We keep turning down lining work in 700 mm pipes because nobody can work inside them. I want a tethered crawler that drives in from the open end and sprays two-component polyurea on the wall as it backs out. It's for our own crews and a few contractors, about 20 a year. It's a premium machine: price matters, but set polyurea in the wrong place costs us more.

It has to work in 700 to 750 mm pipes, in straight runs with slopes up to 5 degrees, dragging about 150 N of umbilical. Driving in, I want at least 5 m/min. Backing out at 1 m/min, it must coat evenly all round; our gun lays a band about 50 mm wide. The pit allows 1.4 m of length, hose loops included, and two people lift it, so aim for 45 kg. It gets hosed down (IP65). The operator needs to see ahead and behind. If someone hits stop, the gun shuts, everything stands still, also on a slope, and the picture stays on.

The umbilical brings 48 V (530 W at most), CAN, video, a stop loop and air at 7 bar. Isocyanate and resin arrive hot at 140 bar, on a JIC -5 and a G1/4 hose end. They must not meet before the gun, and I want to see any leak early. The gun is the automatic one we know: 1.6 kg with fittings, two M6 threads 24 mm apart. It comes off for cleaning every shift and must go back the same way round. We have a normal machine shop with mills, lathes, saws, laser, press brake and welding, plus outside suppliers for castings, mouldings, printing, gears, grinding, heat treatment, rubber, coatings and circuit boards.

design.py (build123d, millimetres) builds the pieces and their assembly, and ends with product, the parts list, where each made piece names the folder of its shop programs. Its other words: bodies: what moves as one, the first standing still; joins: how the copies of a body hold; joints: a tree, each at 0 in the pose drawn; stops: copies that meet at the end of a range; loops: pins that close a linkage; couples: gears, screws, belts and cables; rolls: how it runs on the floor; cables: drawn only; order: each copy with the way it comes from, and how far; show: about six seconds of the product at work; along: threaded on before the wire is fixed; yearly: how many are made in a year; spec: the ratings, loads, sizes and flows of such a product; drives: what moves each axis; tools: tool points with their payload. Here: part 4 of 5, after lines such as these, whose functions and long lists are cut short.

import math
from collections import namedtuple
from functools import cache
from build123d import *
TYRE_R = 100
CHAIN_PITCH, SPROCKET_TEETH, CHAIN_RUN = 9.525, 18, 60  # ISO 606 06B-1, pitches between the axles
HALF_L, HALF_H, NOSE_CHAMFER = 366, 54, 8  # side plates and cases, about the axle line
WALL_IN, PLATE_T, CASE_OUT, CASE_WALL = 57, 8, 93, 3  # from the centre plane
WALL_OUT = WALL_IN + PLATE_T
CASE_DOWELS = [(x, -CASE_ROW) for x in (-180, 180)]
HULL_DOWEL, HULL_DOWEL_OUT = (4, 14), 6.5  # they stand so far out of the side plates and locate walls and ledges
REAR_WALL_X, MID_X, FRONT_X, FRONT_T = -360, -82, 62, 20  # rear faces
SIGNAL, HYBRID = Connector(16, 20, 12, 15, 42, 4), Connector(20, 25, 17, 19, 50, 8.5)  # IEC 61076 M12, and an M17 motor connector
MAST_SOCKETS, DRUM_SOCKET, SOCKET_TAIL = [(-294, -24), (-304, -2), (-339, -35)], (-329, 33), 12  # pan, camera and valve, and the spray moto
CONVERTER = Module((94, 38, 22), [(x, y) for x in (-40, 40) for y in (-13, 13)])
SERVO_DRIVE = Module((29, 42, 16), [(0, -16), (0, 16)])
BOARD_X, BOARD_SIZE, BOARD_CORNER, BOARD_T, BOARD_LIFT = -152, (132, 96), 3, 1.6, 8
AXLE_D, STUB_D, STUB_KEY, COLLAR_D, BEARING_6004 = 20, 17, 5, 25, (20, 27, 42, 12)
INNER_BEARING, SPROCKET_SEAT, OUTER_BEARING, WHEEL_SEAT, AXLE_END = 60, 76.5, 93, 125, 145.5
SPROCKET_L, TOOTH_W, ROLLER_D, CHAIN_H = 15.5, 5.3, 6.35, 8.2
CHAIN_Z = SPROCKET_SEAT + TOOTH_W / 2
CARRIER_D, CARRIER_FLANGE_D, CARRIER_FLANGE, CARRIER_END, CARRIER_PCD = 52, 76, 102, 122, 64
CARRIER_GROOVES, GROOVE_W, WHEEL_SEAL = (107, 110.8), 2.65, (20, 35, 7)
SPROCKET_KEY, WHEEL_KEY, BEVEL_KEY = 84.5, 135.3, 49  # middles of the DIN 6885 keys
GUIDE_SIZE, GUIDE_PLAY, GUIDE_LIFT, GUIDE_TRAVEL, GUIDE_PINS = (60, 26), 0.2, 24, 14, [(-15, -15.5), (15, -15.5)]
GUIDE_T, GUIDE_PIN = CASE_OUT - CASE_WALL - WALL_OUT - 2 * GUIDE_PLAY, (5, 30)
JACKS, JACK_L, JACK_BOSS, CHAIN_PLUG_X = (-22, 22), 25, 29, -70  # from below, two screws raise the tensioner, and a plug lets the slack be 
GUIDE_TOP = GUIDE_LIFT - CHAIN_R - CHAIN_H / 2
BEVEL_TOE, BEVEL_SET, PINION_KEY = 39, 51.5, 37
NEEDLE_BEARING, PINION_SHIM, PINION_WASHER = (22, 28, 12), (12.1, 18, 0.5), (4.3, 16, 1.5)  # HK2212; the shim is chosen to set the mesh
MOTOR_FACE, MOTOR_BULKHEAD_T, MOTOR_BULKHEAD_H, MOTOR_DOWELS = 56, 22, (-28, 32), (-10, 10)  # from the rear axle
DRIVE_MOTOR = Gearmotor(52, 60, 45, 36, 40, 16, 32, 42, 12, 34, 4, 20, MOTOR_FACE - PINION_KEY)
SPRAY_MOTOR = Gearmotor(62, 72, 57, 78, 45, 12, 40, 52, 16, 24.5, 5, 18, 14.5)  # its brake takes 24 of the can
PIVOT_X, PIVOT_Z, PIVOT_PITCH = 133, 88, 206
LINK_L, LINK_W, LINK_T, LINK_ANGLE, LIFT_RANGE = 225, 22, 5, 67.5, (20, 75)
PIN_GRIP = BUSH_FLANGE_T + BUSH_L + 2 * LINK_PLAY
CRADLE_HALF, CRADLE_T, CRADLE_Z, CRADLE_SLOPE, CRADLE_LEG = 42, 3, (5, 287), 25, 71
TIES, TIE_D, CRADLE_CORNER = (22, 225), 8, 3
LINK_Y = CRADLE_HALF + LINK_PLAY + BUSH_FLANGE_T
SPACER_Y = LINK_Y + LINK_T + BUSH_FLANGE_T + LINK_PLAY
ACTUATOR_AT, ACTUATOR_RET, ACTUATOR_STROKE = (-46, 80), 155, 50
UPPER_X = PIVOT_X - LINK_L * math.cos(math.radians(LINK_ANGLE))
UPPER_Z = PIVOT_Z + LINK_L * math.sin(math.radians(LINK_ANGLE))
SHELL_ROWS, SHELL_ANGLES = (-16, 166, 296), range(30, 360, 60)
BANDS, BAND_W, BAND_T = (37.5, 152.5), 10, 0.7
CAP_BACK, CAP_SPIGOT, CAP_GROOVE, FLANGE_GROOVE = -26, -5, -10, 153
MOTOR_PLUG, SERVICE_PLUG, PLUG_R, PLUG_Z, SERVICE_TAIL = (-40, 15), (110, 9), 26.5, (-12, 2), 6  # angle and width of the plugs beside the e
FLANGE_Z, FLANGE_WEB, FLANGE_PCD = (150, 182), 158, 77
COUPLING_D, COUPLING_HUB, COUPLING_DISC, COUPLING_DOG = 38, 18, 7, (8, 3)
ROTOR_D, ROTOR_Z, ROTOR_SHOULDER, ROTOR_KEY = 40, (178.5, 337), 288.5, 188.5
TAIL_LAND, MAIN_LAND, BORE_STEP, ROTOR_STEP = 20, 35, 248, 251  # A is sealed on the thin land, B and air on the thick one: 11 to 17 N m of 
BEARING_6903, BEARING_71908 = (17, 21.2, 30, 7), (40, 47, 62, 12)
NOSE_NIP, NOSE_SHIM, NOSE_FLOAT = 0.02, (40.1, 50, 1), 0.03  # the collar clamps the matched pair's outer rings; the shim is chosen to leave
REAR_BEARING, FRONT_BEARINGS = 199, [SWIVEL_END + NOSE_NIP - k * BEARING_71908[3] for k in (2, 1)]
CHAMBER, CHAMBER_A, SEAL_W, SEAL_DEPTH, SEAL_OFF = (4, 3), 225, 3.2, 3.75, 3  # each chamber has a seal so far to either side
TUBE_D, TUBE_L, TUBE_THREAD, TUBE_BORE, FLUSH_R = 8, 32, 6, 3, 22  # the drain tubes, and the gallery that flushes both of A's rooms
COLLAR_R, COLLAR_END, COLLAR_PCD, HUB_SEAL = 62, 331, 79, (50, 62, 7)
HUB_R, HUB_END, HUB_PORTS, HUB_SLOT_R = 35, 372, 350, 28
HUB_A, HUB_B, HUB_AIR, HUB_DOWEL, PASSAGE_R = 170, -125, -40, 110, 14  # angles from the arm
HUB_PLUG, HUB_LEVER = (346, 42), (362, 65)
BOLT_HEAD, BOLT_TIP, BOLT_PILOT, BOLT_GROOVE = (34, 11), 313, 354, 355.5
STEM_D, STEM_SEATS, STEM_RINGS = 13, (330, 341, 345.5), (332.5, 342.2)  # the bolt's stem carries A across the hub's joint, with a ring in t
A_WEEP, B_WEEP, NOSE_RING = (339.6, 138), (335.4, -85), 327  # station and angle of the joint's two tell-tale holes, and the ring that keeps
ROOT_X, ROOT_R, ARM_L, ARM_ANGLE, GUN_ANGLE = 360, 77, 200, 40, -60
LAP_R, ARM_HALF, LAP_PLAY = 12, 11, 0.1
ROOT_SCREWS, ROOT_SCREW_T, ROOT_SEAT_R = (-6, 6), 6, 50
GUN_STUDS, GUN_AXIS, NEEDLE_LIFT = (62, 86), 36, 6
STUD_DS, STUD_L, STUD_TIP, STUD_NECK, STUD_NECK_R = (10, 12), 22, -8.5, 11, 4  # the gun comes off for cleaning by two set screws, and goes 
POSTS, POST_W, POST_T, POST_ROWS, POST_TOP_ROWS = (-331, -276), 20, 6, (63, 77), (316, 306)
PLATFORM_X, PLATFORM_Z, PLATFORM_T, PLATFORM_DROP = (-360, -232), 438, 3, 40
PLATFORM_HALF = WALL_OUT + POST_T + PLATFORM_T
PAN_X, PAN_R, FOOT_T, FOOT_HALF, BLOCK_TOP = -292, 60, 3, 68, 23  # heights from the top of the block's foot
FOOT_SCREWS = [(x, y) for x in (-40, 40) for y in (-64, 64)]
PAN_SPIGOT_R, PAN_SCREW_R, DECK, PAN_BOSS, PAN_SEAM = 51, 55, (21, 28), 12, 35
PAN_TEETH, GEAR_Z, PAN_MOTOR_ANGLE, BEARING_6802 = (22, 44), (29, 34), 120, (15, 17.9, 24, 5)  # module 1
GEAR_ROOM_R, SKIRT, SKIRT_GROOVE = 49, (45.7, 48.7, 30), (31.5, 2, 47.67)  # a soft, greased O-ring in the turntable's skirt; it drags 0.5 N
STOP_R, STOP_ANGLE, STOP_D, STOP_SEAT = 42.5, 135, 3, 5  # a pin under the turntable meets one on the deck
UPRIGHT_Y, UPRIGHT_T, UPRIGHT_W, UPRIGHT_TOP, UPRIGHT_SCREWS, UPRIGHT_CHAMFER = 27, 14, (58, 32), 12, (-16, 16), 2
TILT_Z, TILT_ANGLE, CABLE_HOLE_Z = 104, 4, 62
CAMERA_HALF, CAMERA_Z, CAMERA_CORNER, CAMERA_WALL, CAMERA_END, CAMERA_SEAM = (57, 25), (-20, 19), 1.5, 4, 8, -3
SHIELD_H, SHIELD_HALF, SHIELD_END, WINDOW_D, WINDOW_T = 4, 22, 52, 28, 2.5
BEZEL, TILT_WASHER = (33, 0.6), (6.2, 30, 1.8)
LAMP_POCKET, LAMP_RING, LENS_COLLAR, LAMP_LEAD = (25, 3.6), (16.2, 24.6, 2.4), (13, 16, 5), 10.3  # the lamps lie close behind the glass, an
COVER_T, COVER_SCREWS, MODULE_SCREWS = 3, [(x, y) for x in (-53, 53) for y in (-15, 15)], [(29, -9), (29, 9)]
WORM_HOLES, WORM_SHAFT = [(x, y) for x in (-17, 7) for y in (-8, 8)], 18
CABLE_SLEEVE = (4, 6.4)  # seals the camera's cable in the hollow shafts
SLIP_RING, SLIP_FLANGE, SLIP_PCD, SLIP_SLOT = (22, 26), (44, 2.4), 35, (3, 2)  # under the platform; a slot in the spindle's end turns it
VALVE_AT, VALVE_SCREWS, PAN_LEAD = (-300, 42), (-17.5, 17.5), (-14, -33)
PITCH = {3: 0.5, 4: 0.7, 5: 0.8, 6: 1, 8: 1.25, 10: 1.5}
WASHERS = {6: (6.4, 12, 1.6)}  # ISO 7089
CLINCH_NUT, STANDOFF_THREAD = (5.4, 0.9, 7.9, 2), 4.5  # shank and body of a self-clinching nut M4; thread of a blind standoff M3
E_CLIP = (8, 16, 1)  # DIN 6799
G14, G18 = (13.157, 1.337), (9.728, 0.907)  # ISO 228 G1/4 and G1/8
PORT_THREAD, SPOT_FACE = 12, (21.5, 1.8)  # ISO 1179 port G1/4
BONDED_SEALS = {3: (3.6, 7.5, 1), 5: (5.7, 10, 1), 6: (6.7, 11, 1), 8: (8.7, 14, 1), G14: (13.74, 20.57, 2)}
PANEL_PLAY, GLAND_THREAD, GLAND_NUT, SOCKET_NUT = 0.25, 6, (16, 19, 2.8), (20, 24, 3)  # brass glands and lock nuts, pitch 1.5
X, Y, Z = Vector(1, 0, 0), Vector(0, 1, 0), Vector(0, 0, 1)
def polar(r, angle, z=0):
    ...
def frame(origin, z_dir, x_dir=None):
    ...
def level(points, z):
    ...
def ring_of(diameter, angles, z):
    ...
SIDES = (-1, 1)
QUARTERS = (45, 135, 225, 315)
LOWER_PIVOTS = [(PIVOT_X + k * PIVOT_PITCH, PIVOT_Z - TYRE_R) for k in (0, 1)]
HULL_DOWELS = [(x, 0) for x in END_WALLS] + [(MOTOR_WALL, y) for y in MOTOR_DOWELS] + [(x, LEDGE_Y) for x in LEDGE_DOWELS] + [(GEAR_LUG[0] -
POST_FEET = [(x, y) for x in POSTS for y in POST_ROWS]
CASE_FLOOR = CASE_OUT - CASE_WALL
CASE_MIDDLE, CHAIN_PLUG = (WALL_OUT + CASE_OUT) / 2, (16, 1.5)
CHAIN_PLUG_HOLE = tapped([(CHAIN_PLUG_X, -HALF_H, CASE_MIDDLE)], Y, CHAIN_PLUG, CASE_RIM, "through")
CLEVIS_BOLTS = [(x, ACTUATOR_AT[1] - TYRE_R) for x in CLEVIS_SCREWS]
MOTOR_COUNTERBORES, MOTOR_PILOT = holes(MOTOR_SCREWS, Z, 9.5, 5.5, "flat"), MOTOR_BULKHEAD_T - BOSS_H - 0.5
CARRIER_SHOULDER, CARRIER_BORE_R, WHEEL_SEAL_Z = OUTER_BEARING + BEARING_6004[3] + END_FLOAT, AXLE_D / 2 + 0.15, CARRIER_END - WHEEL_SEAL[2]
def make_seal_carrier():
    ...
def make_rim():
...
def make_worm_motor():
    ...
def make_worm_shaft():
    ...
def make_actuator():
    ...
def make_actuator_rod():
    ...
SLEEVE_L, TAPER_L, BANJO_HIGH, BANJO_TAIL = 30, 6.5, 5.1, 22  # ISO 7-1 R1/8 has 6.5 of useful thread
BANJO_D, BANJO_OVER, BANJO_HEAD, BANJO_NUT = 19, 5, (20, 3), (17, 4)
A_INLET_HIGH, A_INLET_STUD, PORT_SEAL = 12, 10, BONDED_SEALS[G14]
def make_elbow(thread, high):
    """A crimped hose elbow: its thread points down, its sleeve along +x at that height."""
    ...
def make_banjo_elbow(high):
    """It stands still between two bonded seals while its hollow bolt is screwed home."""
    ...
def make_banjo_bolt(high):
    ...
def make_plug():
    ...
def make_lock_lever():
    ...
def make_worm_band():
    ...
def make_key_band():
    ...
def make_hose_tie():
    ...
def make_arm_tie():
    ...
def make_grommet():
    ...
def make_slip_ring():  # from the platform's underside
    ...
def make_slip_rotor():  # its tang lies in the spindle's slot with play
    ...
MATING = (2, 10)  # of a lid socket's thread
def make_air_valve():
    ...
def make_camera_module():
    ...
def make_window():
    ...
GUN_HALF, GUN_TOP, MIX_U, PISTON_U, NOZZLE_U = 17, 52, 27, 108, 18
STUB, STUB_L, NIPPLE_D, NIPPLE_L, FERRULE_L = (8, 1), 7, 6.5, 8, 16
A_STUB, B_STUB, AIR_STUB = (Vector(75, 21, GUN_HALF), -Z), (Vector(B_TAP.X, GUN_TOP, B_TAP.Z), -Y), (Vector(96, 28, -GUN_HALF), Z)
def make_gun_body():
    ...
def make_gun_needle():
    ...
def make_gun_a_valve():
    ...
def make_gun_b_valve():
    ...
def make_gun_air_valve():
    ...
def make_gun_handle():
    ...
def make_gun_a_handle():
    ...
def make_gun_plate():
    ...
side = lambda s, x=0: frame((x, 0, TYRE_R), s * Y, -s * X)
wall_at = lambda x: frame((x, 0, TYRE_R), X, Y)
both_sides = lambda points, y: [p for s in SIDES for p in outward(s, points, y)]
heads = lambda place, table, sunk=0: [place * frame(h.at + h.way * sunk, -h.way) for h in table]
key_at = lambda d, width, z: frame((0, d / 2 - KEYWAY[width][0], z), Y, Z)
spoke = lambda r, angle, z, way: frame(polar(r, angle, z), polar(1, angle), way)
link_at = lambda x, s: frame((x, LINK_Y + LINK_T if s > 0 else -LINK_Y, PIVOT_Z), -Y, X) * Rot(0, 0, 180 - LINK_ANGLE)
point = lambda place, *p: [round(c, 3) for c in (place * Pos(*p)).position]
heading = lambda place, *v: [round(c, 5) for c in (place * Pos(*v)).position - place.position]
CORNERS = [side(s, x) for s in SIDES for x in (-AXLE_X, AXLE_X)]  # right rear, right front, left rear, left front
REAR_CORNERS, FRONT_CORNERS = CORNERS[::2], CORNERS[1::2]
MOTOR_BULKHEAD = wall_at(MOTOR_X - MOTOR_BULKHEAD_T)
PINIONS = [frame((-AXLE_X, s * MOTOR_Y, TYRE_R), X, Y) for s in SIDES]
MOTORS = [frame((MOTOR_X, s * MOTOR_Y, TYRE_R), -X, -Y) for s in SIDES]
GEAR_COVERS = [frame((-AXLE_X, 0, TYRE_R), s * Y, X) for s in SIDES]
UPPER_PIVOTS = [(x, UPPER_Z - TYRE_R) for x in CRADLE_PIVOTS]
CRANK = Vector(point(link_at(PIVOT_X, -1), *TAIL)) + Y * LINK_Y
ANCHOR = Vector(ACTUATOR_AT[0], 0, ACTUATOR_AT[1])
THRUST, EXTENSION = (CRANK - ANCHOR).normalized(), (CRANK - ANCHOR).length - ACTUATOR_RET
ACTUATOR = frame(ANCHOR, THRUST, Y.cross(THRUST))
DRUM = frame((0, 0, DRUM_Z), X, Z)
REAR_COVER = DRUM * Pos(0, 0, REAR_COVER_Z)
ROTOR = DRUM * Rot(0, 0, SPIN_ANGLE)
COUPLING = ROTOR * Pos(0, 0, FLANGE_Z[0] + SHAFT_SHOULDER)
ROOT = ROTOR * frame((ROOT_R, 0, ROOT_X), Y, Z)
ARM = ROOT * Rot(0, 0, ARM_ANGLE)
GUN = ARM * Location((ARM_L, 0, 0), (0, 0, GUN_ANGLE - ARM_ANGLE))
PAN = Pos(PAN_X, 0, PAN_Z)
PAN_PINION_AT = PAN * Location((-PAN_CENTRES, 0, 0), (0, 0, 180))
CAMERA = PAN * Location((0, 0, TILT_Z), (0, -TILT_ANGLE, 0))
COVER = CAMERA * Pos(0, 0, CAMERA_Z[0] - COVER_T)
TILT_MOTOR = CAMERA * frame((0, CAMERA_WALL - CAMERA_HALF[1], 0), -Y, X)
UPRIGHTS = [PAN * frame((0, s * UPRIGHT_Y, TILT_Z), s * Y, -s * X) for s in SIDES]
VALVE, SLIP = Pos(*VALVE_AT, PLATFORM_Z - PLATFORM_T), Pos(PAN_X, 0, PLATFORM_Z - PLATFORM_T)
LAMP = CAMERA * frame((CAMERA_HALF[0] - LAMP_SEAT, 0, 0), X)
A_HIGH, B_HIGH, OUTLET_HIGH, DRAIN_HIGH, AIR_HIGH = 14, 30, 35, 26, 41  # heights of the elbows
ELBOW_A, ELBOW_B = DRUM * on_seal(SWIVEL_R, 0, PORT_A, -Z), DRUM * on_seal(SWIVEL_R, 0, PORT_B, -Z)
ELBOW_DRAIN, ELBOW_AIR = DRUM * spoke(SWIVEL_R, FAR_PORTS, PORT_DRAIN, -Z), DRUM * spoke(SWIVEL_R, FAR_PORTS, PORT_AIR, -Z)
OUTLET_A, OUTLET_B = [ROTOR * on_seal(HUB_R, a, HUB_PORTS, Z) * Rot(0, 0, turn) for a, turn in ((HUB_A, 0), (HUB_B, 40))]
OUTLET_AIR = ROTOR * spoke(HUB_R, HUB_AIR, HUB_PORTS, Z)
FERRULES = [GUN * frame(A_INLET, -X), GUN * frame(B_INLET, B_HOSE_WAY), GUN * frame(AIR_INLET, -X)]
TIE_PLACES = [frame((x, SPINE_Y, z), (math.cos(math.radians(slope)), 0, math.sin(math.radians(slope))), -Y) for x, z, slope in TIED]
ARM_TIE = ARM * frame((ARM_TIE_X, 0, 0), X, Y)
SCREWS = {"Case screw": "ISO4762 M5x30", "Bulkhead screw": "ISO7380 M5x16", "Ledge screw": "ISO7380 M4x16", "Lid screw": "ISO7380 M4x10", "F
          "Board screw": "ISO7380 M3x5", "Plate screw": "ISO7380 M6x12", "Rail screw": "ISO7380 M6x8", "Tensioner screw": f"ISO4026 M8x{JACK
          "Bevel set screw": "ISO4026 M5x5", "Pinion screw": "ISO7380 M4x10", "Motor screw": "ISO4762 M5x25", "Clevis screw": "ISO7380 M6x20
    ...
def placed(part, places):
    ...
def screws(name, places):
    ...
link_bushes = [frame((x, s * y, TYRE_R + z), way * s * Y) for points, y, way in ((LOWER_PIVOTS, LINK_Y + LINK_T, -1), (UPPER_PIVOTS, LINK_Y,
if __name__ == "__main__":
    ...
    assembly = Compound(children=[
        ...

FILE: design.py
        *placed(make_key(6, 14), [c * key_at(AXLE_D, 6, SPROCKET_KEY) for c in CORNERS] + [c * key_at(AXLE_D, 6, BEVEL_KEY) for c in REAR_CORNERS]),  # Axle key
        *placed(make_sprocket(), CORNERS),  # Sprocket
        *placed(make_ring(AXLE_D + 0.1, 26, 1), [c * Pos(0, 0, SPROCKET_SEAT + SPROCKET_L) for c in CORNERS]),  # Shim ring
        *placed(make_chain(), [side(s) * Pos(0, 0, CHAIN_Z) for s in SIDES]),  # Chain
        *placed(make_dowel(*GUIDE_PIN), both_sides(GUIDE_PINS, WALL_IN + 0.5)),  # Tensioner pin
        *placed(make_chain_tensioner(), [side(s) * Pos(0, 0, WALL_OUT + GUIDE_PLAY) for s in SIDES]),  # Chain tensioner
        *screws("Tensioner screw", [side(s) * frame((x, GUIDE_TOP - GUIDE_SIZE[1] - JACK_L, CASE_MIDDLE), -Y) for s in SIDES for x in JACKS]),  # Tensioner screw
        *placed(make_chain_plug(), [p for s in SIDES for p in heads(side(s), CHAIN_PLUG_HOLE)]),  # Chain plug
        *placed(make_seal_carrier(), CORNERS),  # Seal carrier
        *screws("Carrier screw", [c * frame(p, -Z) for c in CORNERS for p in ring_of(CARRIER_PCD, QUARTERS, CASE_FLOOR)]),  # Carrier screw
        *placed(make_o_ring(AXLE_D, 2), [c * Pos(0, 0, z + GROOVE_W / 2) for z in CARRIER_GROOVES for c in CORNERS]),  # Axle ring
        *placed(make_lip_seal(*WHEEL_SEAL), [c * Pos(0, 0, WHEEL_SEAL_Z) for c in CORNERS]),  # Axle seal
        *placed(make_key(STUB_KEY, 18), [c * key_at(STUB_D, STUB_KEY, WHEEL_KEY) for c in CORNERS]),  # Wheel key
        *placed(make_rim(), CORNERS),  # Rim
        *placed(make_tyre(), CORNERS),  # Tyre
        *placed(make_wheel_cap(), CORNERS),  # Wheel cap
        *screws("Wheel screw", [c * Pos(0, 0, CAP_TOP - 0.08) for c in CORNERS]),  # Wheel screw
        *placed(make_bevel_wheel(), REAR_CORNERS),  # Bevel wheel
        *screws("Bevel set screw", [c * frame((0, AXLE_D / 2 + 2.5 + 5, BEVEL_SET), Y) for c in REAR_CORNERS]),  # Bevel set screw
        *placed(make_bevel_pinion(), PINIONS),  # Bevel pinion
        *placed(make_ring(*NEEDLE_BEARING), [p * Pos(0, 0, MOTOR_FACE - MOTOR_BULKHEAD_T + 0.5) for p in PINIONS]),  # Pinion bearing
        *placed(make_ring(*PINION_SHIM), [p * Pos(0, 0, PINION_END) for p in PINIONS]),  # Pinion shim
        *placed(make_ring(*PINION_WASHER), [p * frame((0, 0, PINION_TOE), -Z) for p in PINIONS]),  # Pinion washer
        *screws("Pinion screw", [p * frame((0, 0, PINION_TOE - PINION_WASHER[2]), -Z) for p in PINIONS]),  # Pinion screw
        *placed(make_key(DRIVE_MOTOR.key, DRIVE_MOTOR.key_l), [p * key_at(DRIVE_MOTOR.shaft, DRIVE_MOTOR.key, PINION_KEY) for p in PINIONS]),  # Pinion key
        *placed(make_gearmotor(DRIVE_MOTOR), MOTORS),  # Drive motor
        *placed(make_gearmotor_shaft(DRIVE_MOTOR), MOTORS),  # Drive motor shaft
        *screws("Motor screw", heads(MOTOR_BULKHEAD, MOTOR_COUNTERBORES, MOTOR_COUNTERBORES[0].depth)),  # Motor screw
        *placed(make_gear_cover(), GEAR_COVERS),  # Gear cover
        *screws("Gear cover screw", [p for cover in GEAR_COVERS for p in heads(cover, GEAR_COVER_HOLES)]),  # Gear cover screw
        frame(ANCHOR, -Y, X) * make_clevis(),  # Clevis-1
        *placed(make_ring(*BONDED_SEALS[6]), [wall_at(MID_X) * frame(p, -Z) for p in CLEVIS_BOLTS]),  # Clevis seal
        *screws("Clevis screw", [wall_at(MID_X - BONDED_SEALS[6][2]) * frame(p, -Z) for p in CLEVIS_BOLTS]),  # Clevis screw
        frame(ANCHOR, Y) * make_clevis_pin(),  # Clevis pin-1
        *placed(make_e_clip(), [frame(ANCHOR + s * Y * (CLIP_GROOVE[0] + 0.05), s * Y, Z) for s in SIDES]),  # Clevis clip
        ACTUATOR * make_actuator(),  # Actuator-1
        ACTUATOR * Pos(0, 0, EXTENSION) * make_actuator_rod(),  # Actuator rod-1
        frame(CRANK, Y) * make_cross_bar(),  # Cross bar-1
        *placed(make_ring(*WASHERS[6]), [frame(CRANK + s * Y * (LINK_Y + LINK_T), s * Y) for s in SIDES]),  # Crank washer
        *screws("Crank screw", [frame(CRANK + s * Y * (LINK_Y + LINK_T + WASHERS[6][2]), s * Y) for s in SIDES]),  # Crank screw
        *placed(make_rear_link(), [link_at(PIVOT_X, s) for s in SIDES]),  # Rear link
        *placed(make_front_link(), [link_at(PIVOT_X + PIVOT_PITCH, s) for s in SIDES]),  # Front link
        *placed(make_pivot_bush(), [*link_bushes, CAMERA * frame((0, CAMERA_HALF[1], 0), -Y)]),  # Pivot bush
        *placed(make_pivot_spacer(), both_sides(LOWER_PIVOTS, 0)),  # Pivot spacer
        *placed(make_pivot_pin(), [p * Rot(180, 0, 0) for p in both_sides(LOWER_PIVOTS, SPACER_Y - PIN_GRIP)] + both_sides(UPPER_PIVOTS, CRADLE_HALF + PIN_GRIP)),  # Pivot pin
        *placed(make_nut(8, 13, 6.8, 2.4), [frame((x, s * TIE_HALF, UPPER_Z), -s * Y, X) for s in SIDES for x in CRADLE_PIVOTS]),  # Pivot nut
        DRUM * make_cradle(),  # Cradle-1
        *placed(make_cradle_tie(), [frame((x, 0, UPPER_Z), Y) for x in TIES]),  # Cradle tie
        *screws("Tie screw", both_sides([(x, UPPER_Z - TYRE_R) for x in TIES], CRADLE_HALF)),  # Tie screw
        DRUM * Pos(0, 0, BANDS[0]) * make_worm_band(),  # Rear band-1
        DRUM * Pos(0, 0, BANDS[1]) * make_key_band(),  # Front band-1
        DRUM * make_motor_shell(),  # Motor shell-1
        DRUM * make_swivel_shell(),  # Swivel shell-1
        *screws("Shell screw", [p for z in SHELL_ROWS for p in heads(DRUM, shell_holes(z), 0.27)]),  # Shell screw
        DRUM * make_rear_cap(),  # Rear cap-1
        REAR_COVER * make_rear_cover(),  # Rear cover-1
        *screws("Rear cover screw", heads(REAR_COVER, REAR_COVER_SCREWS)),  # Rear cover screw
        DRUM * make_motor_flange(),  # Motor flange-1
        *placed(make_o_ring(86.5, 2), [DRUM * Pos(0, 0, z + GROOVE_W / 2) for z in (CAP_GROOVE, FLANGE_GROOVE)]),  # Shell ring
        *screws("Flange bolt", heads(DRUM, FLANGE_BOLTS)),  # Flange bolt
        DRUM * Pos(0, 0, FLANGE_Z[0]) * make_spray_motor(),  # Spray motor-1
        DRUM * make_motor_plug(*MOTOR_PLUG),  # Motor plug-1
        DRUM * make_motor_plug(*SERVICE_PLUG),  # Service plug-1
        ROTOR * Pos(0, 0, FLANGE_Z[0]) * make_gearmotor_shaft(SPRAY_MOTOR),  # Spray motor shaft-1
        *screws("Spray motor screw", heads(DRUM, SPRAY_MOTOR_SCREWS)),  # Spray motor screw
        *placed(make_key(SPRAY_MOTOR.key, SPRAY_MOTOR.key_l), [ROTOR * key_at(SPRAY_MOTOR.shaft, SPRAY_MOTOR.key, z) for z in (FLANGE_Z[0] + SPRAY_MOTOR.key_at, ROTOR_KEY)]),  # Coupling key
        *placed(make_coupling(), [COUPLING, COUPLING * frame((0, 0, 2 * COUPLING_HUB + COUPLING_DISC), -Z, -X)]),  # Coupling
        COUPLING * Pos(0, 0, COUPLING_HUB) * make_coupling_disc(),  # Coupling disc-1
        DRUM * make_swivel_housing(),  # Swivel housing-1
        *screws("Gallery plug", heads(DRUM, GALLERY_THREADS, 0.5)),  # Gallery plug
        *placed(make_drain_tube(), heads(DRUM, DRAIN_THREADS)),  # Drain tube
        *placed(make_swivel_seal(TAIL_LAND), [DRUM * Pos(0, 0, z) for z in TAIL_SEALS]),  # Tail seal
        *placed(make_swivel_seal(MAIN_LAND), [DRUM * Pos(0, 0, z) for z in MAIN_SEALS]),  # Swivel seal
        DRUM * Pos(0, 0, REAR_BEARING) * make_outer_ring(BEARING_6903),  # Tail bearing outer-1
        DRUM * Pos(0, 0, REAR_BEARING) * make_inner_ring(BEARING_6903),  # Tail bearing inner-1
        *placed(make_outer_ring(BEARING_71908), [DRUM * Pos(0, 0, z) for z in FRONT_BEARINGS]),  # Nose bearing outer
        *placed(make_inner_ring(BEARING_71908), [DRUM * Pos(0, 0, z) for z in FRONT_BEARINGS]),  # Nose bearing inner
        DRUM * Pos(0, 0, NOSE_SHIM_Z) * make_ring(*NOSE_SHIM),  # Nose shim-1
        ROTOR * make_rotor(),  # Rotor-1
        DRUM * make_collar(),  # Collar-1
        *screws("Collar screw", heads(DRUM, COLLAR_HOLES, 0.12)),  # Collar screw
        DRUM * Pos(0, 0, HUB_SEAL_Z) * make_lip_seal(*HUB_SEAL),  # Hub seal-1
        *placed(make_ring(*PORT_SEAL), [p * Pos(0, 0, -PORT_SEAL[2]) for p in (ELBOW_A, ELBOW_B, OUTLET_A, OUTLET_B)] + [p * Pos(0, 0, high + BANJO_OVER) for p, high in ((ELBOW_A, A_HIGH), (ELBOW_B, B_HIGH))]),  # Port seal
        ELBOW_A * make_banjo_elbow(A_HIGH),  # A elbow-1

        ELBOW_A * make_banjo_bolt(A_HIGH),  # A elbow bolt-1
        ELBOW_B * make_banjo_elbow(B_HIGH),  # B elbow-1
        ELBOW_B * make_banjo_bolt(B_HIGH),  # B elbow bolt-1
        ELBOW_DRAIN * make_elbow(G18, DRAIN_HIGH),  # Drain elbow-1
        OUTLET_A * make_elbow(G14, OUTLET_HIGH),  # A hub elbow-1
        OUTLET_B * make_elbow(G14, OUTLET_HIGH),  # B hub elbow-1
        *placed(make_elbow(G18, AIR_HIGH), [ELBOW_AIR, OUTLET_AIR]),  # Air elbow
        ROTOR * make_hub(),  # Hub-1
        ROTOR * Pos(polar(PASSAGE_R, HUB_DOWEL, NOSE - 8.5)) * make_dowel(6, 16),  # Hub dowel-1
        *placed(make_o_ring(7, 1.5), [ROTOR * Pos(p + Z * RING_SEAT / 2) for p in HUB_PASSAGES]),  # Passage ring
        ROTOR * Pos(0, 0, NOSE_RING + 1) * make_o_ring(39.5, 1.5),  # Nose ring-1
        *placed(make_o_ring(10.5, 1.5), [ROTOR * Pos(0, 0, z + 1) for z in STEM_RINGS]),  # Stem ring
        ROTOR * Pos(0, 0, BOLT_GROOVE + 1) * make_o_ring(15.5, 1.5),  # Bolt ring-1
        ROTOR * make_hub_bolt(),  # Hub bolt-1
        ROTOR * spoke(HUB_R, HUB_PLUG[1], HUB_PLUG[0], Z) * make_plug(),  # Flush plug-1
        ROTOR * spoke(HUB_R, HUB_LEVER[1], HUB_LEVER[0], polar(1, HUB_LEVER[1] - 90, 0.15)) * make_lock_lever(),  # Lock lever-1
        ROOT * make_root_bracket(),  # Root bracket-1
        *screws("Root screw", [ROOT * frame((x, ROOT_SEAT_R - ROOT_R, ROOT_SCREW_T), Y) for x in ROOT_SCREWS]),  # Root screw
        ARM * make_arm(),  # Arm-1
        *screws("Hinge screw", [p * Pos(0, 0, ARM_HALF) for p in (ROOT, GUN)]),  # Hinge screw
        *placed(make_nut(8, 13, 4), [p * frame((0, 0, -LAP_R), -Z, X) for p in (ROOT, GUN)]),  # Hinge lock nut
        GUN * make_gun_bracket(),  # Gun bracket-1
        GUN * frame((GUN_STUDS[0], LAP_R, 0), -Y) * make_gun_stud(),  # Gun stud-1
        GUN * frame((GUN_STUDS[1], LAP_R, 0), -Y) * make_key_stud(),  # Key stud-1
        *screws("Gun screw", heads(GUN, GUN_SET_SCREWS)),  # Gun screw
        GUN * make_gun_body(),  # Gun body-1
        GUN * make_gun_needle(),  # Gun needle-1
        GUN * make_gun_a_valve(),  # Gun A valve-1
        GUN * make_gun_b_valve(),  # Gun B valve-1
        GUN * make_gun_air_valve(),  # Gun air valve-1
        GUN * make_gun_handle(),  # Gun handle-1
        GUN * make_gun_a_handle(),  # Gun A handle-1
        GUN * make_gun_plate(),  # Gun plate-1
        *placed(make_ring(NIPPLE_D, 11, FERRULE_L), FERRULES),  # Gun ferrule
        *placed(make_post(), [side(s, x) * Pos(0, HALF_H, WALL_OUT) for s in SIDES for x in POSTS]),  # Post
        *screws("Post screw", both_sides(POST_FEET, WALL_OUT + POST_T)),  # Post screw
        Pos(PAN_X, 0, PLATFORM_Z) * make_platform(),  # Platform-1
        *screws("Platform screw", both_sides(list(zip(POSTS, POST_TOP_ROWS)), PLATFORM_HALF)),  # Platform screw
        *placed(make_clinch_nut(), [frame((PAN_X + x, y, PLATFORM_Z - PLATFORM_T), -Z) for x, y in FOOT_SCREWS]),  # Foot nut
        Pos(PAN_X, 0, PLATFORM_Z) * Pos(*PAN_LEAD) * make_grommet(),  # Grommet-1
        SLIP * make_slip_ring(),  # Slip ring-1
        SLIP * Rot(0, 0, WHEEL_PHASE) * make_slip_rotor(),  # Slip ring rotor-1
        *screws("Slip ring screw", [SLIP * frame(p - Z * SLIP_FLANGE[1], -Z) for p in SLIP_SCREWS]),  # Slip ring screw
        VALVE * make_air_valve(),  # Trigger valve-1
        *screws("Valve screw", [VALVE * frame((x, 0, -18), -Z) for x in VALVE_SCREWS]),  # Valve screw
        PAN * make_adapter_block(),  # Adapter block-1
        *screws("Foot screw", [PAN * Pos(x, y) for x, y in FOOT_SCREWS]),  # Foot screw
        PAN * make_pan_base(),  # Pan base-1
        *screws("Pan base screw", heads(PAN, PAN_BASE_SCREWS, 0.12)),  # Pan base screw
        *placed(make_outer_ring(BEARING_6802), [PAN * Pos(0, 0, z) for z in PAN_BEARINGS]),  # Pan bearing outer
        *placed(make_inner_ring(BEARING_6802), [PAN * Pos(0, 0, z) for z in PAN_BEARINGS]),  # Pan bearing inner
        PAN * make_pan_spacer(),  # Pan spacer-1
        *placed(make_worm_motor(), [PAN * PAN_MOTOR, TILT_MOTOR]),  # Camera motor
        *placed(make_worm_shaft(), [PAN_PINION_AT * Pos(0, 0, DECK[0]), UPRIGHTS[0] * Location((0, 0, CAMERA_HALF[1] - CAMERA_WALL - UPRIGHT_Y), (0, 0, 90))]),  # Camera motor shaft
        *screws("Pan motor screw", heads(PAN, PAN_MOTOR_SCREWS, 0.09)),  # Pan motor screw
        PAN_PINION_AT * make_pan_pinion(),  # Pan pinion-1
        *screws("Pan set screw", [PAN_PINION_AT * frame((2.5 + 4, 0, PINION_SCREW_Z), X)]),  # Pan set screw
        PAN * Rot(0, 0, WHEEL_PHASE) * make_pan_wheel(),  # Pan wheel-1
        PAN * frame((0, 0, PAN_BOSS), -Z) * make_nut(12, 18, 6),  # Pan nut-1
        PAN * make_turntable(),  # Turntable-1
        PAN * Pos(0, 0, SKIRT_GROOVE[0] + SKIRT_GROOVE[1] / 2) * make_o_ring(95, 1.5),  # Skirt ring-1
        PAN * Pos(DECK_STOP[0].at - Z * STOP_SEAT) * make_dowel(STOP_D, 16),  # Deck stop-1
        PAN * frame(TABLE_STOP[0].at + Z * STOP_SEAT, -Z) * make_dowel(STOP_D, 12),  # Table stop-1
        *screws("Table screw", heads(PAN, TABLE_SCREWS, 0.09)),  # Table screw
        UPRIGHTS[0] * make_drive_upright(),  # Drive upright-1
        UPRIGHTS[1] * make_idle_upright(),  # Idle upright-1
        *screws("Upright screw", heads(PAN, YOKE_SCREWS, 0.12)),  # Upright screw
        *screws("Tilt set screw", [UPRIGHTS[0] * frame((0, 2.5 + 8, TILT_SET_Z), Y)]),  # Tilt set screw
        UPRIGHTS[1] * make_trunnion(),  # Trunnion-1
        UPRIGHTS[1] * Pos(0, 0, TRUNNION_GROOVE[0] + TRUNNION_GROOVE[1] / 2) * make_o_ring(9.5, 1.5),  # Trunnion ring-1
        UPRIGHTS[0] * Pos(0, 0, (CAMERA_HALF[1] - UPRIGHT_Y - TILT_WASHER[2]) / 2) * make_tilt_washer(),  # Tilt washer-1
        UPRIGHTS[1] * Pos(0, 0, TRUNNION[0][1]) * make_ring(*CABLE_SLEEVE, 21),  # Trunnion sleeve-1
        PAN * Pos(0, 0, PAN_WHEEL[-1][1] - SPINDLE_SLEEVE) * make_ring(*CABLE_SLEEVE, SPINDLE_SLEEVE),  # Spindle sleeve-1
        CAMERA * make_camera_housing(),  # Camera housing-1
        *screws("Tilt motor screw", heads(CAMERA, TILT_MOTOR_SCREWS, 0.09)),  # Tilt motor screw
        TILT_MOTOR * Pos(0, 0, 1.9) * make_o_ring(6, 2),  # Tilt ring-1
        CAMERA * Pos(0, 0, CAMERA_Z[0] + (REBATE[1] - FOAM_T) / 2) * make_camera_gasket(),  # Camera gasket-1
        COVER * make_camera_cover(),  # Camera cover-1
        *screws("Cover screw", heads(COVER, CAMERA_COVER_HOLES, 0.09)),  # Cover screw
        CAMERA * make_camera_module(),  # Camera module-1
        LAMP * make_ring(*LAMP_RING),  # LED ring-1
        LAMP * Pos(0, 0, (LAMP_POCKET[1] - LENS_COLLAR[2]) / 2) * make_ring(*LENS_COLLAR),  # Lens collar-1
        CAMERA * frame((CAMERA_HALF[0] - GLASS_SEAT, 0, 0), X) * make_window(),  # Window-1
        *placed(make_hose_tie(), TIE_PLACES),  # Hose tie
        ARM_TIE * make_arm_tie(),  # Arm tie-1
    ])


# ================================================================ Product
def of(name, *numbers):
    return [f"{name}-{n}" for n in numbers or (1,)]


def upto(name, last, first=1):
    return of(name, *range(first, last + 1))


def ones(*names):
    return [f"{name}-1" for name in names]


def each(names, *numbers):
    return [copy for name in names for copy in of(name, *numbers)]


def thread(male, size, a, b):
    d, pitch = size if isinstance(size, tuple) else (size, PITCH[size])
    return {"male": male, "d": d, "pitch": pitch, "from": [round(c, 3) for c in a], "to": [round(c, 3) for c in b]}


def stud(size, length):
    return [thread(True, size, (0, 0, 0), (0, 0, -length))]


def threads_at(points, way, size, depth):
    return [thread(False, size, p, Vector(p) + way * depth) for p in points]


def made(name, material, finish, **more):
    return {name: {"folder": name.lower().replace(" ", "_"), "material": material, "finish": finish, **more}}


def all_made(material, finish, *names):
    return {name: entry for n in names for name, entry in made(n, material, finish).items()}


def bought(name, material, finish, grams=None, **more):
    return {"bought": name, "material": material, "finish": finish, **({"grams": grams} if grams else {}), **more}


def put(copies, way, travel=30, **more):
    return {"put": copies, "from": [round(c, 5) for c in way], "travel": travel, **more}


def first(*copies):
    return {"put": list(copies)}


def group(name, way, travel, *steps):
    return [{"group": name, "steps": [s for step in steps for s in (step if isinstance(step, list) else [step])]}, put(["@" + name], way, travel) if way else first("@" + name)]


def up(place):
    return heading(place, 0, 0, 1)


def bearing(name, n):
    return [f"{name} outer-{n}", f"{name} inner-{n}"]


def cable(d, *legs, ends=None):
    """A black hose or cable through (body, points...) legs; it leaves and arrives along `ends`, and follows a point that is an axis."""
    stations = [(body, p) for body, *points in legs for p in points]
    at = [p.position if isinstance(p, Axis) else Vector(p) for _, p in stations]
    ways = [p.direction if isinstance(p, Axis) else (b - a).normalized() + (c - b).normalized() for (_, p), a, b, c in zip(stations[1:], at, at[1:], at[2:])]
    ends = ends or (stations[0][1].direction, stations[-1][1].direction)
    ways = [Vector(ends[0]), *ways, Vector(ends[1])]
    return {"d": d, "finish": "black rubber", "through": [[body, [round(c, 2) for c in p], [round(c, 4) for c in way.normalized()]] for (body, _), p, way in zip(stations, at, ways)]}


def sleeve(elbow, high, out=0):
    return point(elbow, SLEEVE_L + out, 0, high)


STAINLESS, FREE_CUTTING, MARTENSITIC, ALLOY, ALLOY_SHEET = "stainless steel 304", "stainless steel 303", "stainless steel 420", "aluminium 6061-T6", "aluminium 5052-H32"
GUN_UNIT = "automatic two-component spray gun, 242 bar, with spring-return air cylinder and valve blocks"
DRIVE_UNIT = "brushless planetary gear motor 24 V 40 W, 150:1, 12 N m, 24 N m peak, with encoder and brake"
SPRAY_UNIT = "brushless planetary gear motor 24 V 150 W, 100:1, 30 N m, 45 N m peak, with absolute encoder, 0.3 N m brake and rear sockets"
COUPLING_UNIT = "Oldham coupling 38 x 43, steel hubs and bronze disc, 55 N m, bores 16 with keyway"
LIFT_UNIT = "linear actuator 24 V 2 A, 1500 N, 50 mm stroke, self-locking, with settable limit switches and potentiometer, IP66"
WORM_UNIT = "worm gear motor 24 V 3 W, 0.5 N m, 10 rpm, with magnetic encoder"
NOSE_BEARING = "stainless angular contact ball bearing S71908 2RS, 40 x 62 x 12, matched face to face with light preload"
TAIL_BEARING, AXLE_BEARING = "stainless ball bearing S6903 2RS, 17 x 30 x 7", "ball bearing 6004 2RS, 20 x 42 x 12"
SLIP_UNIT = "capsule slip ring 22 x 26, 8 ways of 2 A, for video and CAN, IP65, with a micro plug on its rotor"
FEPM = "rubber"  # FEPM bears the hot amine resin, which cracks FKM, and the isocyanate; A's seals are of it too, so that none can be mixed up
steel = lambda name, grams=None, **more: bought(name, "steel C45", "steel", grams, **more)
fitting = lambda name, size, length=TAPER_L: bought(name, "stainless steel 316", "stainless steel", threads=stud(size, length))
banjo_elbow = lambda name, high, hand="": {name: bought(f"banjo hose eye G1/4, {high + BANJO_OVER} high, 350 bar", "stainless steel 316", "stainless steel"),
                                  f"{name} bolt": fitting(f"hollow bolt G1/4{hand} x {PORT_THREAD + high + BANJO_OVER + PORT_SEAL[2]}, 350 bar", G14, PORT_THREAD)}
bonded_seal = lambda name, size, lip="FKM": bought("bonded seal {}, {:g} x {:g} x {:g}, {} lip, 400 bar".format(name, *BONDED_SEALS[size], lip), "stainless steel 316", "stainless steel")
mating = lambda male, c: [thread(male, (c.thread, 1), (0, 0, MATING[1]), (0, 0, MATING[0]))]
lid_socket = lambda name, c, grams: bought(name, "brass C360", "nickel", grams, threads=stud((c.shank, 1.5), SOCKET_TAIL) + mating(False, c))
lid_plug = lambda name, c, grams: bought(name, "PA6", "black plastic", grams, threads=mating(True, c))
lock_nut = lambda d, flats, high: bought(f"gland lock nut M{d}x1.5", "brass C360", "nickel", threads=threads_at([(0, 0, 0)], Z, (d, 1.5), high))
gearmotor_shaft = lambda name, m, grams: steel(name, grams, threads=threads_at([(0, 0, m.reach)], -Z, 4, 10))
gearmotor = lambda name, m, grams: bought(name, "steel C45", "blackened steel", grams, threads=threads_at(ring_of(m.pcd, QUARTERS, 0), -Z, 5, 10))
stub_threads = lambda male, *stubs: [thread(male, STUB, at, at + way * STUB_L) for at, way in stubs]
module = lambda name, kind, grams: bought(name, ALLOY, "black paint", grams, threads=threads_at(level(kind.feet, 0), Z, 3, 7))

PIECES = {
    **all_made(STAINLESS, "stainless steel", "Rod plate", "Inlet plate", "Guard rod", "Rear link", "Front link", "Cradle", "Post", "Motor shell", "Swivel shell", "Swivel housing", "Hub"),
    **made("Side plate", ALLOY, "aluminium", threads=threads_at(level(LOWER_PIVOTS, PLATE_T), -Z, 8, PLATE_T)),  # hard-anodised, bores and threads masked; the M4 threads in its lower edge are steel wire inserts
    **all_made(FREE_CUTTING, "stainless steel", "Rear axle", "Front axle", "Wheel cap", "Pivot spacer", "Clevis pin", "Pan spacer", "Cradle tie", "Trunnion", "Pan wheel"),
    **made("Cross bar", MARTENSITIC, "stainless steel"),
    **{n: entry for name in ("Gun stud", "Key stud") for n, entry in made(name, MARTENSITIC, "stainless steel", threads=[thread(True, 6, (0, 0, STUD_RELIEF[0]), (0, 0, STUD_TIP))]).items()},
    **made("Pivot pin", MARTENSITIC, "stainless steel", threads=[thread(True, 8, (0, 0, -PIN_GRIP - 2), (0, 0, PIN_TIP))]),
    **made("Hub bolt", MARTENSITIC, "blackened steel", threads=[thread(True, BOLT_THREAD, (0, 0, BOLT_NECK[0]), (0, 0, BOLT_TIP))]),
    **made("Drain tube", FREE_CUTTING, "stainless steel", threads=[thread(True, 6, (0, 0, TUBE_RELIEF[0]), (0, 0, -TUBE_THREAD))]),
    **made("Rotor", MARTENSITIC, "stainless steel", threads=threads_at([(0, 0, STEM_SEATS[0])], -Z, BOLT_THREAD, STEM_SEATS[0] - BOLT_THREAD_END)),
    **all_made(ALLOY, "aluminium", "Side case", "Rear wall", "Motor bulkhead", "Mid bulkhead", "Front bulkhead", "Ledge", "Rear cup", "Front cup", "Seal carrier", "Rim", "Clevis", "Rear cap", "Motor flange", "Collar",
               "Root bracket", "Arm", "Gun bracket", "Adapter block", "Pan base", "Turntable", "Drive upright", "Idle upright", "Camera housing"),
    **all_made(ALLOY_SHEET, "aluminium", "Floor", "Tray", "Lid", "Platform", "Camera cover", "Rear cover"),
    **all_made("rubber NBR", "black rubber", "Lid gasket", "Floor gasket"),
    **made("Camera gasket", "foam", "black rubber"),
    **all_made("acetal (POM)", "white plastic", "Chain tensioner", "Tilt washer"),
    **made("Gear cover", "PA12", "white plastic"),
    **made("Pivot bush", "phosphor bronze", "bronze"),
    **made("Pan pinion", "brass C360", "brass"),
    **made("Controller board", "FR4", "green plastic"),
    **{name: {"bought": size, "finish": "stainless steel"} for name, size in SCREWS.items()},
    "Case dowel": {"bought": "ISO2338 5x16"},
    "Hub dowel": {"bought": "ISO2338 6x16"},
    "Hull dowel": {"bought": "ISO2338 {}x{}".format(*HULL_DOWEL)},
    "Tensioner pin": {"bought": "ISO2338 {}x{}".format(*GUIDE_PIN)},
    "Deck stop": {"bought": f"ISO2338 {STOP_D}x16"},
    "Table stop": {"bought": f"ISO2338 {STOP_D}x12"},
    "Clevis clip": {"bought": f"DIN6799 {E_CLIP[0]}", "finish": "stainless steel"},
    "Crank washer": {"bought": "ISO7089 M6", "finish": "stainless steel"},
    "Tow eye nut": {"bought": "ISO4035 M10", "finish": "stainless steel"},
    "Foot nut": {"bought": "CLINCH M4", "finish": "stainless steel"},
    "Standoff": steel(f"self-clinching standoff M3 x {BOARD_LIFT}, blind", threads=threads_at([(0, 0, BOARD_LIFT)], -Z, 3, STANDOFF_THREAD)),
    "Pivot nut": {"bought": "ISO7040 M8", "finish": "stainless steel"},
    **{name: {"bought": "ISO4035 M8", "finish": "stainless steel"} for name in ("Hinge lock nut", "A inlet nut")},
    "Plate nut": {"bought": "ISO4032 M6", "finish": "stainless steel"},
    "Pan nut": {"bought": "ISO4035 M12x1", "finish": "stainless steel"},
    **{f"Pan bearing {ring}": {"bought": "BEARING 6802"} for ring in ("outer", "inner")},
    "Axle bearing outer": bought(AXLE_BEARING, "bearing steel 100Cr6", "steel", 47),
    "Axle bearing inner": bought(AXLE_BEARING, "bearing steel 100Cr6", "steel", 22),
    "Tail bearing outer": bought(TAIL_BEARING, MARTENSITIC, "stainless steel", 12),
    "Tail bearing inner": bought(TAIL_BEARING, MARTENSITIC, "stainless steel", 6),
    "Nose bearing outer": bought(NOSE_BEARING, MARTENSITIC, "stainless steel", 65),
    "Nose bearing inner": bought(NOSE_BEARING, MARTENSITIC, "stainless steel", 45),
    "Nose shim": steel("shim ring DIN 988 40 x 50 x 1"),
    "Pinion bearing": steel("drawn cup needle bearing HK2212, {} x {} x {}".format(*NEEDLE_BEARING), 15),
    **{name: {"bought": f"ORING {size}", "material": "rubber FKM"} for name, size in (("Axle ring", "20x2"), ("Shell ring", "86.5x2"), ("Tilt ring", "6x2"), ("Trunnion ring", "9.5x1.5"))},
    **{name: bought(f"O-ring {size} x 1.5, FEPM 80", FEPM, "black rubber") for name, size in (("Passage ring", 7), ("Stem ring", 10.5), ("Bolt ring", 15.5), ("Nose ring", 39.5))},
    "Skirt ring": {"bought": "ORING 95x1.5", "material": "rubber NBR"},  # 50 Shore A
    "Axle seal": bought("shaft seal 20 x 35 x 7, double lip", "rubber NBR", "black rubber"),
    "Hub seal": bought("shaft seal 50 x 62 x 7, double lip", "rubber FKM", "black rubber"),
    **{name: bought(f"rotary seal {d} x {d + 2 * SEAL_DEPTH} x {SEAL_W}, PTFE face on an FEPM ring, 300 bar", FEPM, "brown rubber") for name, d in (("Tail seal", TAIL_LAND), ("Swivel seal", MAIN_LAND))},
    "Port seal": bonded_seal("G1/4", G14, "FEPM"),
    "A inlet seal": bonded_seal("M8", 8),
    "Clevis seal": bonded_seal("M6", 6),
    "Test seal": bonded_seal("M5", 5),
    "Module seal": bonded_seal("M3", 3),
    "Axle key": steel("parallel key DIN 6885 A 6 x 6 x 14"),
    "Wheel key": steel("parallel key DIN 6885 A 5 x 5 x 18"),
    "Pinion key": steel("parallel key DIN 6885 A 4 x 4 x 20"),
    "Coupling key": steel("parallel key DIN 6885 A 5 x 5 x 18"),
    "Coupling": steel(COUPLING_UNIT),
    "Coupling disc": bought(COUPLING_UNIT, "phosphor bronze", "bronze"),
    "Pinion shim": steel("shim ring DIN 988 12 x 18 x 0.5"),
    "Pinion washer": steel("shaft end washer {} x {} x {}".format(*PINION_WASHER)),
    "Chain plug": steel("screw plug DIN 908 M16x1.5 with captive seal", threads=stud(CHAIN_PLUG, 12)),
    "Shim ring": steel("shim ring DIN 988 20 x 26 x 1"),
    "Sprocket": steel("sprocket 06B-1, 18 teeth, hardened, bore 20 with keyway"),
    "Chain": steel(f"roller chain 06B-1, {2 * CHAIN_RUN + SPROCKET_TEETH} links", 540),
    "Bevel wheel": steel("bevel gear module 1.5, 40 teeth, hardened, bore 20 with keyway", threads=[thread(False, 5, (0, 18, BEVEL_SET), (0, 12.8, BEVEL_SET))]),
    "Bevel pinion": steel("bevel gear module 1.5, 20 teeth, hardened, bore 12 with keyway, hub ground to 22"),
    "Tyre": bought("solid rubber tyre 200 x 56, block tread", "rubber NR", "black rubber"),
    "Drive motor": gearmotor(DRIVE_UNIT, DRIVE_MOTOR, 1150),
    "Drive motor shaft": gearmotor_shaft(DRIVE_UNIT, DRIVE_MOTOR, 55),
    "Spray motor": gearmotor(SPRAY_UNIT, SPRAY_MOTOR, 2150),
    "Spray motor shaft": gearmotor_shaft(SPRAY_UNIT, SPRAY_MOTOR, 80),
    "Actuator": bought(LIFT_UNIT, ALLOY, "aluminium", 720),
    "Actuator rod": bought(LIFT_UNIT, STAINLESS, "stainless steel", 130),
    "Camera motor": bought(WORM_UNIT, "zinc", "zinc steel", 75, threads=threads_at(level(WORM_HOLES, 0), -Z, 3, 5)),
    "Camera motor shaft": steel(WORM_UNIT, 7),
    "Converter": module("cased DC converter 48 V to 24 V, 600 W, isolated, with input fuse, filter and capacitor, surge and reverse protection", CONVERTER, 180),
    "Motor drive": module("brushless servo drive 24 V, 10 A, 20 A peak, CAN, with brake output", SERVO_DRIVE, 60),
    "Camera module": bought("camera module 24 V 3 W with CAN, lamp and tilt motor outputs, and a separate 24 V input for the motor", ALLOY, "black paint", 40, threads=threads_at(level(MODULE_SCREWS, CAMERA_Z[0]), Z, 3, 7)),
    "LED ring": bought("LED ring {:g} x {:g} x {:g}, 24 V 2 W, on an aluminium board".format(*LAMP_RING), ALLOY, "white paint", 2),
    "Lens collar": bought("black sponge rubber ring {} x {} x {}".format(*LENS_COLLAR), "foam", "black rubber"),
    "Slip ring": bought(SLIP_UNIT, "PA6", "black plastic", 22),
    "Slip ring rotor": bought(SLIP_UNIT, "PA6", "black plastic", 6),
    "Trunnion sleeve": bought("cable grommet sleeve 4 x 6.4 x 21", "silicone", "black rubber"),
    "Spindle sleeve": bought(f"cable grommet sleeve 4 x 6.4 x {SPINDLE_SLEEVE}", "silicone", "black rubber"),
    "Grommet": bought(f"slit cable grommet {SIGNAL.cable} x {PLATFORM_CABLE_D} x {PLATFORM_T}, IP65", "rubber EPDM", "black rubber"),
    "Window": bought(f"toughened glass disc {WINDOW_D} x {WINDOW_T}", "glass", "clear"),
    "Trigger valve": bought("3/2 solenoid valve 24 V 3 W, 10 bar, spring return, IP65", ALLOY, "aluminium", 110),
    "Gland": bought("cable gland M12x1.5, IP68, 3 to 6.5", "brass C360", "nickel", 12, threads=stud((12, 1.5), GLAND_THREAD)),
    "Drum gland": bought("cable gland M16x1.5, IP68, 5 to 9", "brass C360", "nickel", 20, threads=stud((16, 1.5), GLAND_THREAD)),
    "Gland nut": lock_nut(*GLAND_NUT),
    "Socket nut": lock_nut(*SOCKET_NUT),
    "Mast socket": lid_socket("panel socket M12, 8 poles, keyed, shank M16x1.5, IP67", SIGNAL, 20),
    "Mast plug": lid_plug("cable plug M12, 8 poles, keyed, IP67", SIGNAL, 15),
    "Drum socket": lid_socket("hybrid motor socket M17, 3 x 14 A and 8 signals, keyed, shank M20x1.5, IP67", HYBRID, 35),
    "Drum plug": lid_plug("hybrid motor plug M17, 3 x 14 A and 8 signals, keyed, IP67", HYBRID, 45),
    "Power socket": bought("panel socket M20x1.5, 4 poles, 48 V 20 A, keyed, IP68", "brass C360", "nickel", 40, threads=stud((20, 1.5), 14)),
    "Data socket": bought("panel socket M16x1.5, 8 poles, keyed, IP68", "brass C360", "nickel", 25, threads=stud((16, 1.5), 12)),
    "Service socket": bought("short panel socket M16x1.5, 8 poles, keyed, IP68, with loose leads", "brass C360", "nickel", 20, threads=stud((16, 1.5), SERVICE_TAIL)),
    "Motor plug": bought("crimp plug, 3 x 10 A and 8 signals, keyed, friction lock", "PA6", "black plastic", 4),
    "Service plug": bought("crimp plug, 8 signals, keyed, friction lock", "PA6", "black plastic", 2),
    "Tow eye": bought("eye bolt DIN 580 M10", "stainless steel 316", "stainless steel", threads=stud(10, 17)),
    "Inlet banjo": fitting("banjo hose fitting G1/4, bulkhead, 350 bar", G14, BANJO_TAIL),
    "Inlet nut": bought("bulkhead lock nut G1/4", "stainless steel 316", "stainless steel", threads=threads_at([(0, 0, 0)], Z, G14, BANJO_NUT[1])),
    "A inlet banjo": fitting("banjo hose fitting with JIC -5 nipple and blind stud M8, 350 bar", 8, A_INLET_STUD),
    **banjo_elbow("A elbow", A_HIGH, " left-hand"),
    **banjo_elbow("B elbow", B_HIGH),
    "A hub elbow": fitting("hose elbow G1/4 left-hand with left-hand swivel nut, 350 bar", G14, PORT_THREAD),
    "B hub elbow": fitting("hose elbow G1/4 with swivel nut, 350 bar", G14, PORT_THREAD),
    "Drain elbow": fitting("hose elbow R1/8", G18),

    "Air elbow": fitting("hose elbow R1/8 with swivel nut", G18),
    "Flush plug": fitting("hexagon plug M8x1, taper thread", (8, 1), 6),
    "Lock lever": bought("clamping lever M5 with pressure pin", "zinc", "black paint", 25, threads=stud(5, 12)),
    "Rear band": bought("worm drive band clamp 10 mm, 90 to 120", STAINLESS, "brass", flexible=True),
    "Front band": bought("worm drive band clamp 10 mm with turn key, 90 to 120", STAINLESS, "stainless steel", flexible=True),
    "Hose clip": bought("P-clip DIN 3016, 8 x 9, M4, rubber-lined", STAINLESS, "black rubber", 4),
    "Hose tie": bought("cable tie 3.6 x 100", "PA6", "white plastic", flexible=True),
    "Arm tie": bought("cable tie 3.6 x 200", "PA6", "white plastic", flexible=True),
    "Gun body": bought(GUN_UNIT, ALLOY, "black paint", 620, threads=threads_at([(u, LAP_R, 0) for u in GUN_STUDS], Y, 6, 10) + stub_threads(False, A_STUB, B_STUB, AIR_STUB)),
    "Gun needle": bought(GUN_UNIT, MARTENSITIC, "stainless steel", 25),
    "Gun A valve": bought(GUN_UNIT, "stainless steel 316", "blackened steel", 90, threads=stub_threads(True, A_STUB)),
    "Gun B valve": bought(GUN_UNIT, "stainless steel 316", "stainless steel", 220, threads=stub_threads(True, B_STUB)),
    "Gun air valve": bought(GUN_UNIT, ALLOY, "aluminium", 150, threads=stub_threads(True, AIR_STUB)),
    "Gun handle": bought(GUN_UNIT, "PA6", "#1477a8 plastic", 5),
    "Gun A handle": bought(GUN_UNIT, "PA6", "#1477a8 plastic", 2),
    "Gun plate": bought(GUN_UNIT, STAINLESS, "stainless steel", 4),
    "Gun ferrule": bought(GUN_UNIT, "brass C360", "brass", 8),
}

WHEELS = ["right rear wheel", "right front wheel", "left rear wheel", "left front wheel"]
HANDS = ["right", "left"]
SIDE_DOWELS = [("Case dowel", len(CASE_DOWELS)), ("Tensioner pin", len(GUIDE_PINS)), ("Hull dowel", len(HULL_DOWELS))]  # in each side plate
AXLE_COPIES = ["Rear axle-1", "Front axle-1", "Rear axle-2", "Front axle-2"]
CUP_COPIES = ["Rear cup-1", "Front cup-1", "Rear cup-2", "Front cup-2"]
GUN_COPIES = ones("Gun body", "Gun A valve", "Gun B valve", "Gun air valve", "Gun handle", "Gun A handle", "Gun plate") + upto("Gun ferrule", 3)


def wheel_body(n):
    rear = each(("Bevel wheel", "Bevel set screw"), n // 2 + 1) + of("Axle key", n // 2 + 5) if n % 2 else []
    return [AXLE_COPIES[n - 1], *of("Axle bearing inner", n, n + 4), *each(("Axle key", "Sprocket", "Shim ring", "Wheel key", "Rim", "Tyre", "Wheel cap", "Wheel screw"), n), *rear]


BODIES = {
    "frame": ones("Side plate"),
    **{name: wheel_body(n) for n, name in enumerate(WHEELS, 1)},
    **{f"{hand} pinion": each(("Bevel pinion", "Pinion shim", "Pinion washer", "Pinion screw", "Pinion key", "Drive motor shaft"), n) for n, hand in enumerate(HANDS, 1)},
    "rear links": upto("Rear link", 2) + ones("Cross bar") + each(("Crank washer", "Crank screw"), 1, 2) + of("Pivot bush", 1, 3, 5, 7),
    **{f"{hand} front link": of("Front link", n) + of("Pivot bush", 2 * n, 2 * n + 4) for n, hand in enumerate(HANDS, 1)},
    "actuator": ones("Actuator"),
    "actuator rod": ones("Actuator rod"),
    "cradle": (ones("Cradle", "Rear band", "Front band", "Motor shell", "Swivel shell", "Rear cap", "Motor flange", "Spray motor", "Swivel housing", "Tail bearing outer", "Collar", "Hub seal", "A elbow", "B elbow", "Drain elbow", "Air elbow")
               + ones("A elbow bolt", "B elbow bolt", "Rear cover", "Drum gland", "Service socket", "Motor plug", "Service plug") + upto("Rear cover screw", 6) + of("Port seal", 1, 2, 5, 6)
               + upto("Pivot pin", 8, 5) + each(("Pivot nut", "Tie screw", "Flange bolt", "Spray motor screw", "Drain tube"), 1, 2, 3, 4) + each(("Cradle tie", "Shell ring", "Nose bearing outer", "Hose tie", "Gallery plug"), 1, 2)
               + upto("Shell screw", 18) + upto("Tail seal", 4) + upto("Swivel seal", 4) + upto("Collar screw", 6) + of("Gland nut", 4, 5)),
    "rotor": (ones("Rotor", "Spray motor shaft", "Coupling disc", "Nose shim", "Tail bearing inner", "Hub", "Hub dowel", "Hub bolt", "Flush plug", "Lock lever", "Root bracket", "Hinge screw", "Hinge lock nut", "Nose ring", "Bolt ring", "A hub elbow", "B hub elbow")
              + each(("Coupling", "Coupling key", "Nose bearing inner", "Passage ring", "Stem ring", "Root screw"), 1, 2) + of("Air elbow", 2) + of("Port seal", 3, 4)),
    "arm": ones("Arm", "Arm tie"),
    "gun": ones("Gun bracket", "Gun stud", "Key stud") + GUN_COPIES + upto("Gun screw", 2) + each(("Hinge screw", "Hinge lock nut"), 2),
    "needle": ones("Gun needle"),
    "pan": ones("Turntable", "Pan wheel", "Pan spacer", "Pan nut", "Drive upright", "Idle upright", "Trunnion", "Tilt set screw") + upto("Pan bearing inner", 2) + upto("Table screw", 3) + upto("Upright screw", 4) + of("Camera motor shaft", 2)
           + ones("Trunnion sleeve", "Spindle sleeve", "Skirt ring", "Table stop", "Trunnion ring", "Tilt washer", "Slip ring rotor"),
    "pan pinion": ones("Pan pinion", "Pan set screw", "Camera motor shaft"),
    "camera": ones("Camera housing", "Camera gasket", "Camera cover", "Camera module", "LED ring", "Lens collar", "Window", "Tilt ring") + upto("Tilt motor screw", 4) + upto("Cover screw", 6) + ["Camera motor-2", "Pivot bush-9"],
}

# The metal faces of chain cases, carriers, end walls, ledges, motor flange, rear cover, adapter block and pan base, and the gear covers and slip ring, go together with flange sealant; taper threads,
# drain tubes, gallery plugs, standoffs, and screws that pass through a sealed wall, with thread sealant; pivot pins, wheel and pinion screws, set screws and the pan nut with threadlocker
JOINS = [
    *[[a, b, "press"] for n, (cup, shaft) in enumerate(zip(CUP_COPIES, AXLE_COPIES), 1) for a, b in (
        (cup, f"Side plate-{(n + 1) // 2}"), (f"Axle bearing inner-{n}", shaft), (f"Axle bearing inner-{n + 4}", shaft),
        (f"Axle seal-{n}", f"Seal carrier-{n}"))],
    *[[f"Tyre-{n}", f"Rim-{n}", "glue"] for n in range(1, 5)],
    *[[f"{name}-{k + 1}", f"Side plate-{k // count + 1}", "press"] for name, count in SIDE_DOWELS for k in range(2 * count)],
    *[[copy, "Motor bulkhead-1", "press"] for copy in upto("Pinion bearing", 2)],
    *[[copy, "Floor-1", "press"] for copy in upto("Standoff", 6)],
    *[[copy, "Platform-1", "press"] for copy in upto("Foot nut", 4)],
    *[[f"Pivot bush-{n + 1}", f"{('Rear', 'Front')[n % 2]} link-{n // 2 % 2 + 1}", "press"] for n in range(8)],
    *[[f"{a}-1", f"{b}-1", "press"] for a, b in (("Deck stop", "Pan base"), ("Table stop", "Turntable"), ("Hub dowel", "Rotor"), ("Hub seal", "Collar"), ("Trunnion", "Idle upright"),
                                                 ("Trunnion sleeve", "Trunnion"), ("Spindle sleeve", "Pan wheel"))],
    *[[f"{a}-{n}", f"{b}-1", "press"] for n in (1, 2) for a, b in (("Nose bearing inner", "Rotor"), ("Pan bearing outer", "Pan base"), ("Pan bearing inner", "Pan wheel"))],
    ["Tail bearing outer-1", "Swivel housing-1", "press"],
    ["Pivot bush-9", "Camera housing-1", "press"],
    *[[copy, "Camera housing-1", "glue"] for copy in ones("Window", "LED ring")],
    *[[copy, "Spray motor-1", "press"] for copy in ones("Motor plug", "Service plug")],
    ["Guard rod-1", "Rod plate-1", "weld"],
    *[[band, held, "clamp"] for band in ones("Rear band", "Front band") for held in ones("Motor shell", "Cradle")],
    ["Arm tie-1", "Arm-1", "tie"],
    *[[f"Gun ferrule-{n}", f"Gun {line} valve-1", "crimp"] for n, line in enumerate(("A", "B", "air"), 1)],
    ["Gun handle-1", "Gun B valve-1", "press"],
    ["Gun A handle-1", "Gun A valve-1", "press"],
    ["Gun plate-1", "Gun body-1", "glue"],
]

LIFT = [angle - LINK_ANGLE for angle in LIFT_RANGE]
PAN_END = round(180 - 2 * math.degrees(math.asin(STOP_D / 2 / STOP_R)), 1) - 0.1  # after power-up the pan is homed by running gently against a stop
ROOT_RANGE, GUN_RANGE, PAN_RANGE, TILT_RANGE = [ARM_ANGLE - 90.4, ARM_ANGLE + 0.4], [-86, 35.3], [-PAN_END, PAN_END], [-45 - TILT_ANGLE, 45 - TILT_ANGLE]


def joint(name, on, at, axis, span=None, moves=None, kind="hinge", **more):
    return {"name": name, "type": kind, "on": on, "moves": moves or name, "at": [round(c, 3) for c in at], "axis": [round(c, 5) for c in axis], **({"range": span} if span else {}), **more}


# The lift's low range is for travel. Set at 40 degrees, the arm clears the chassis all round with the links above 49 degrees; set at 60, above 60.
# So the controller locks the spin below 49 degrees, by the lift's potentiometer, and frees the trigger only after one slow turn at 8 N m with the hoses slack.
JOINTS = [
    *[joint(name, "frame", point(c, 0, 0, WHEEL_SEAT), Y) for name, c in zip(WHEELS, CORNERS)],
    *[joint(f"{hand} pinion", "frame", point(p, 0, 0, PINION_KEY), X) for hand, p in zip(HANDS, PINIONS)],
    joint("lift", "frame", (PIVOT_X, 0, PIVOT_Z), Y * -1, [-LIFT[1], -LIFT[0]], "rear links"),
    joint("cradle", "rear links", (UPPER_X, 0, UPPER_Z), Y, [-LIFT[1], -LIFT[0]]),
    *[joint(f"{hand} front link", "frame", (PIVOT_X + PIVOT_PITCH, s * (LINK_Y + LINK_T / 2), PIVOT_Z), Y * -1, [-LIFT[1], -LIFT[0]]) for hand, s in zip(HANDS, SIDES)],
    joint("actuator", "frame", ANCHOR, Y, [-10, 10]),
    joint("actuator rod", "actuator", CRANK, THRUST, [-EXTENSION, ACTUATOR_STROKE - EXTENSION], kind="slide"),
    joint("spin", "cradle", point(DRUM, 0, 0, FRONT_BEARINGS[1]), X, moves="rotor"),
    joint("arm", "rotor", point(ROOT, 0, 0, 0), heading(ROOT, 0, 0, -1), ROOT_RANGE, holds_by=["Hinge screw-1", "Arm-1"]),
    joint("gun", "arm", point(GUN, 0, 0, 0), heading(GUN, 0, 0, -1), GUN_RANGE, holds_by=["Hinge screw-2", "Arm-1"]),
    joint("trigger", "gun", point(GUN, PISTON_U, GUN_AXIS, 0), heading(GUN, 1, 0, 0), [0, NEEDLE_LIFT], "needle", "slide"),
    joint("pan", "frame", point(PAN, 0, 0, DECK[0]), Z, PAN_RANGE),
    joint("pan pinion", "frame", point(PAN_PINION_AT, 0, 0, GEAR_Z[0]), Z),
    joint("tilt", "pan", point(CAMERA, 0, 0, 0), Y * -1, TILT_RANGE, "camera"),
]
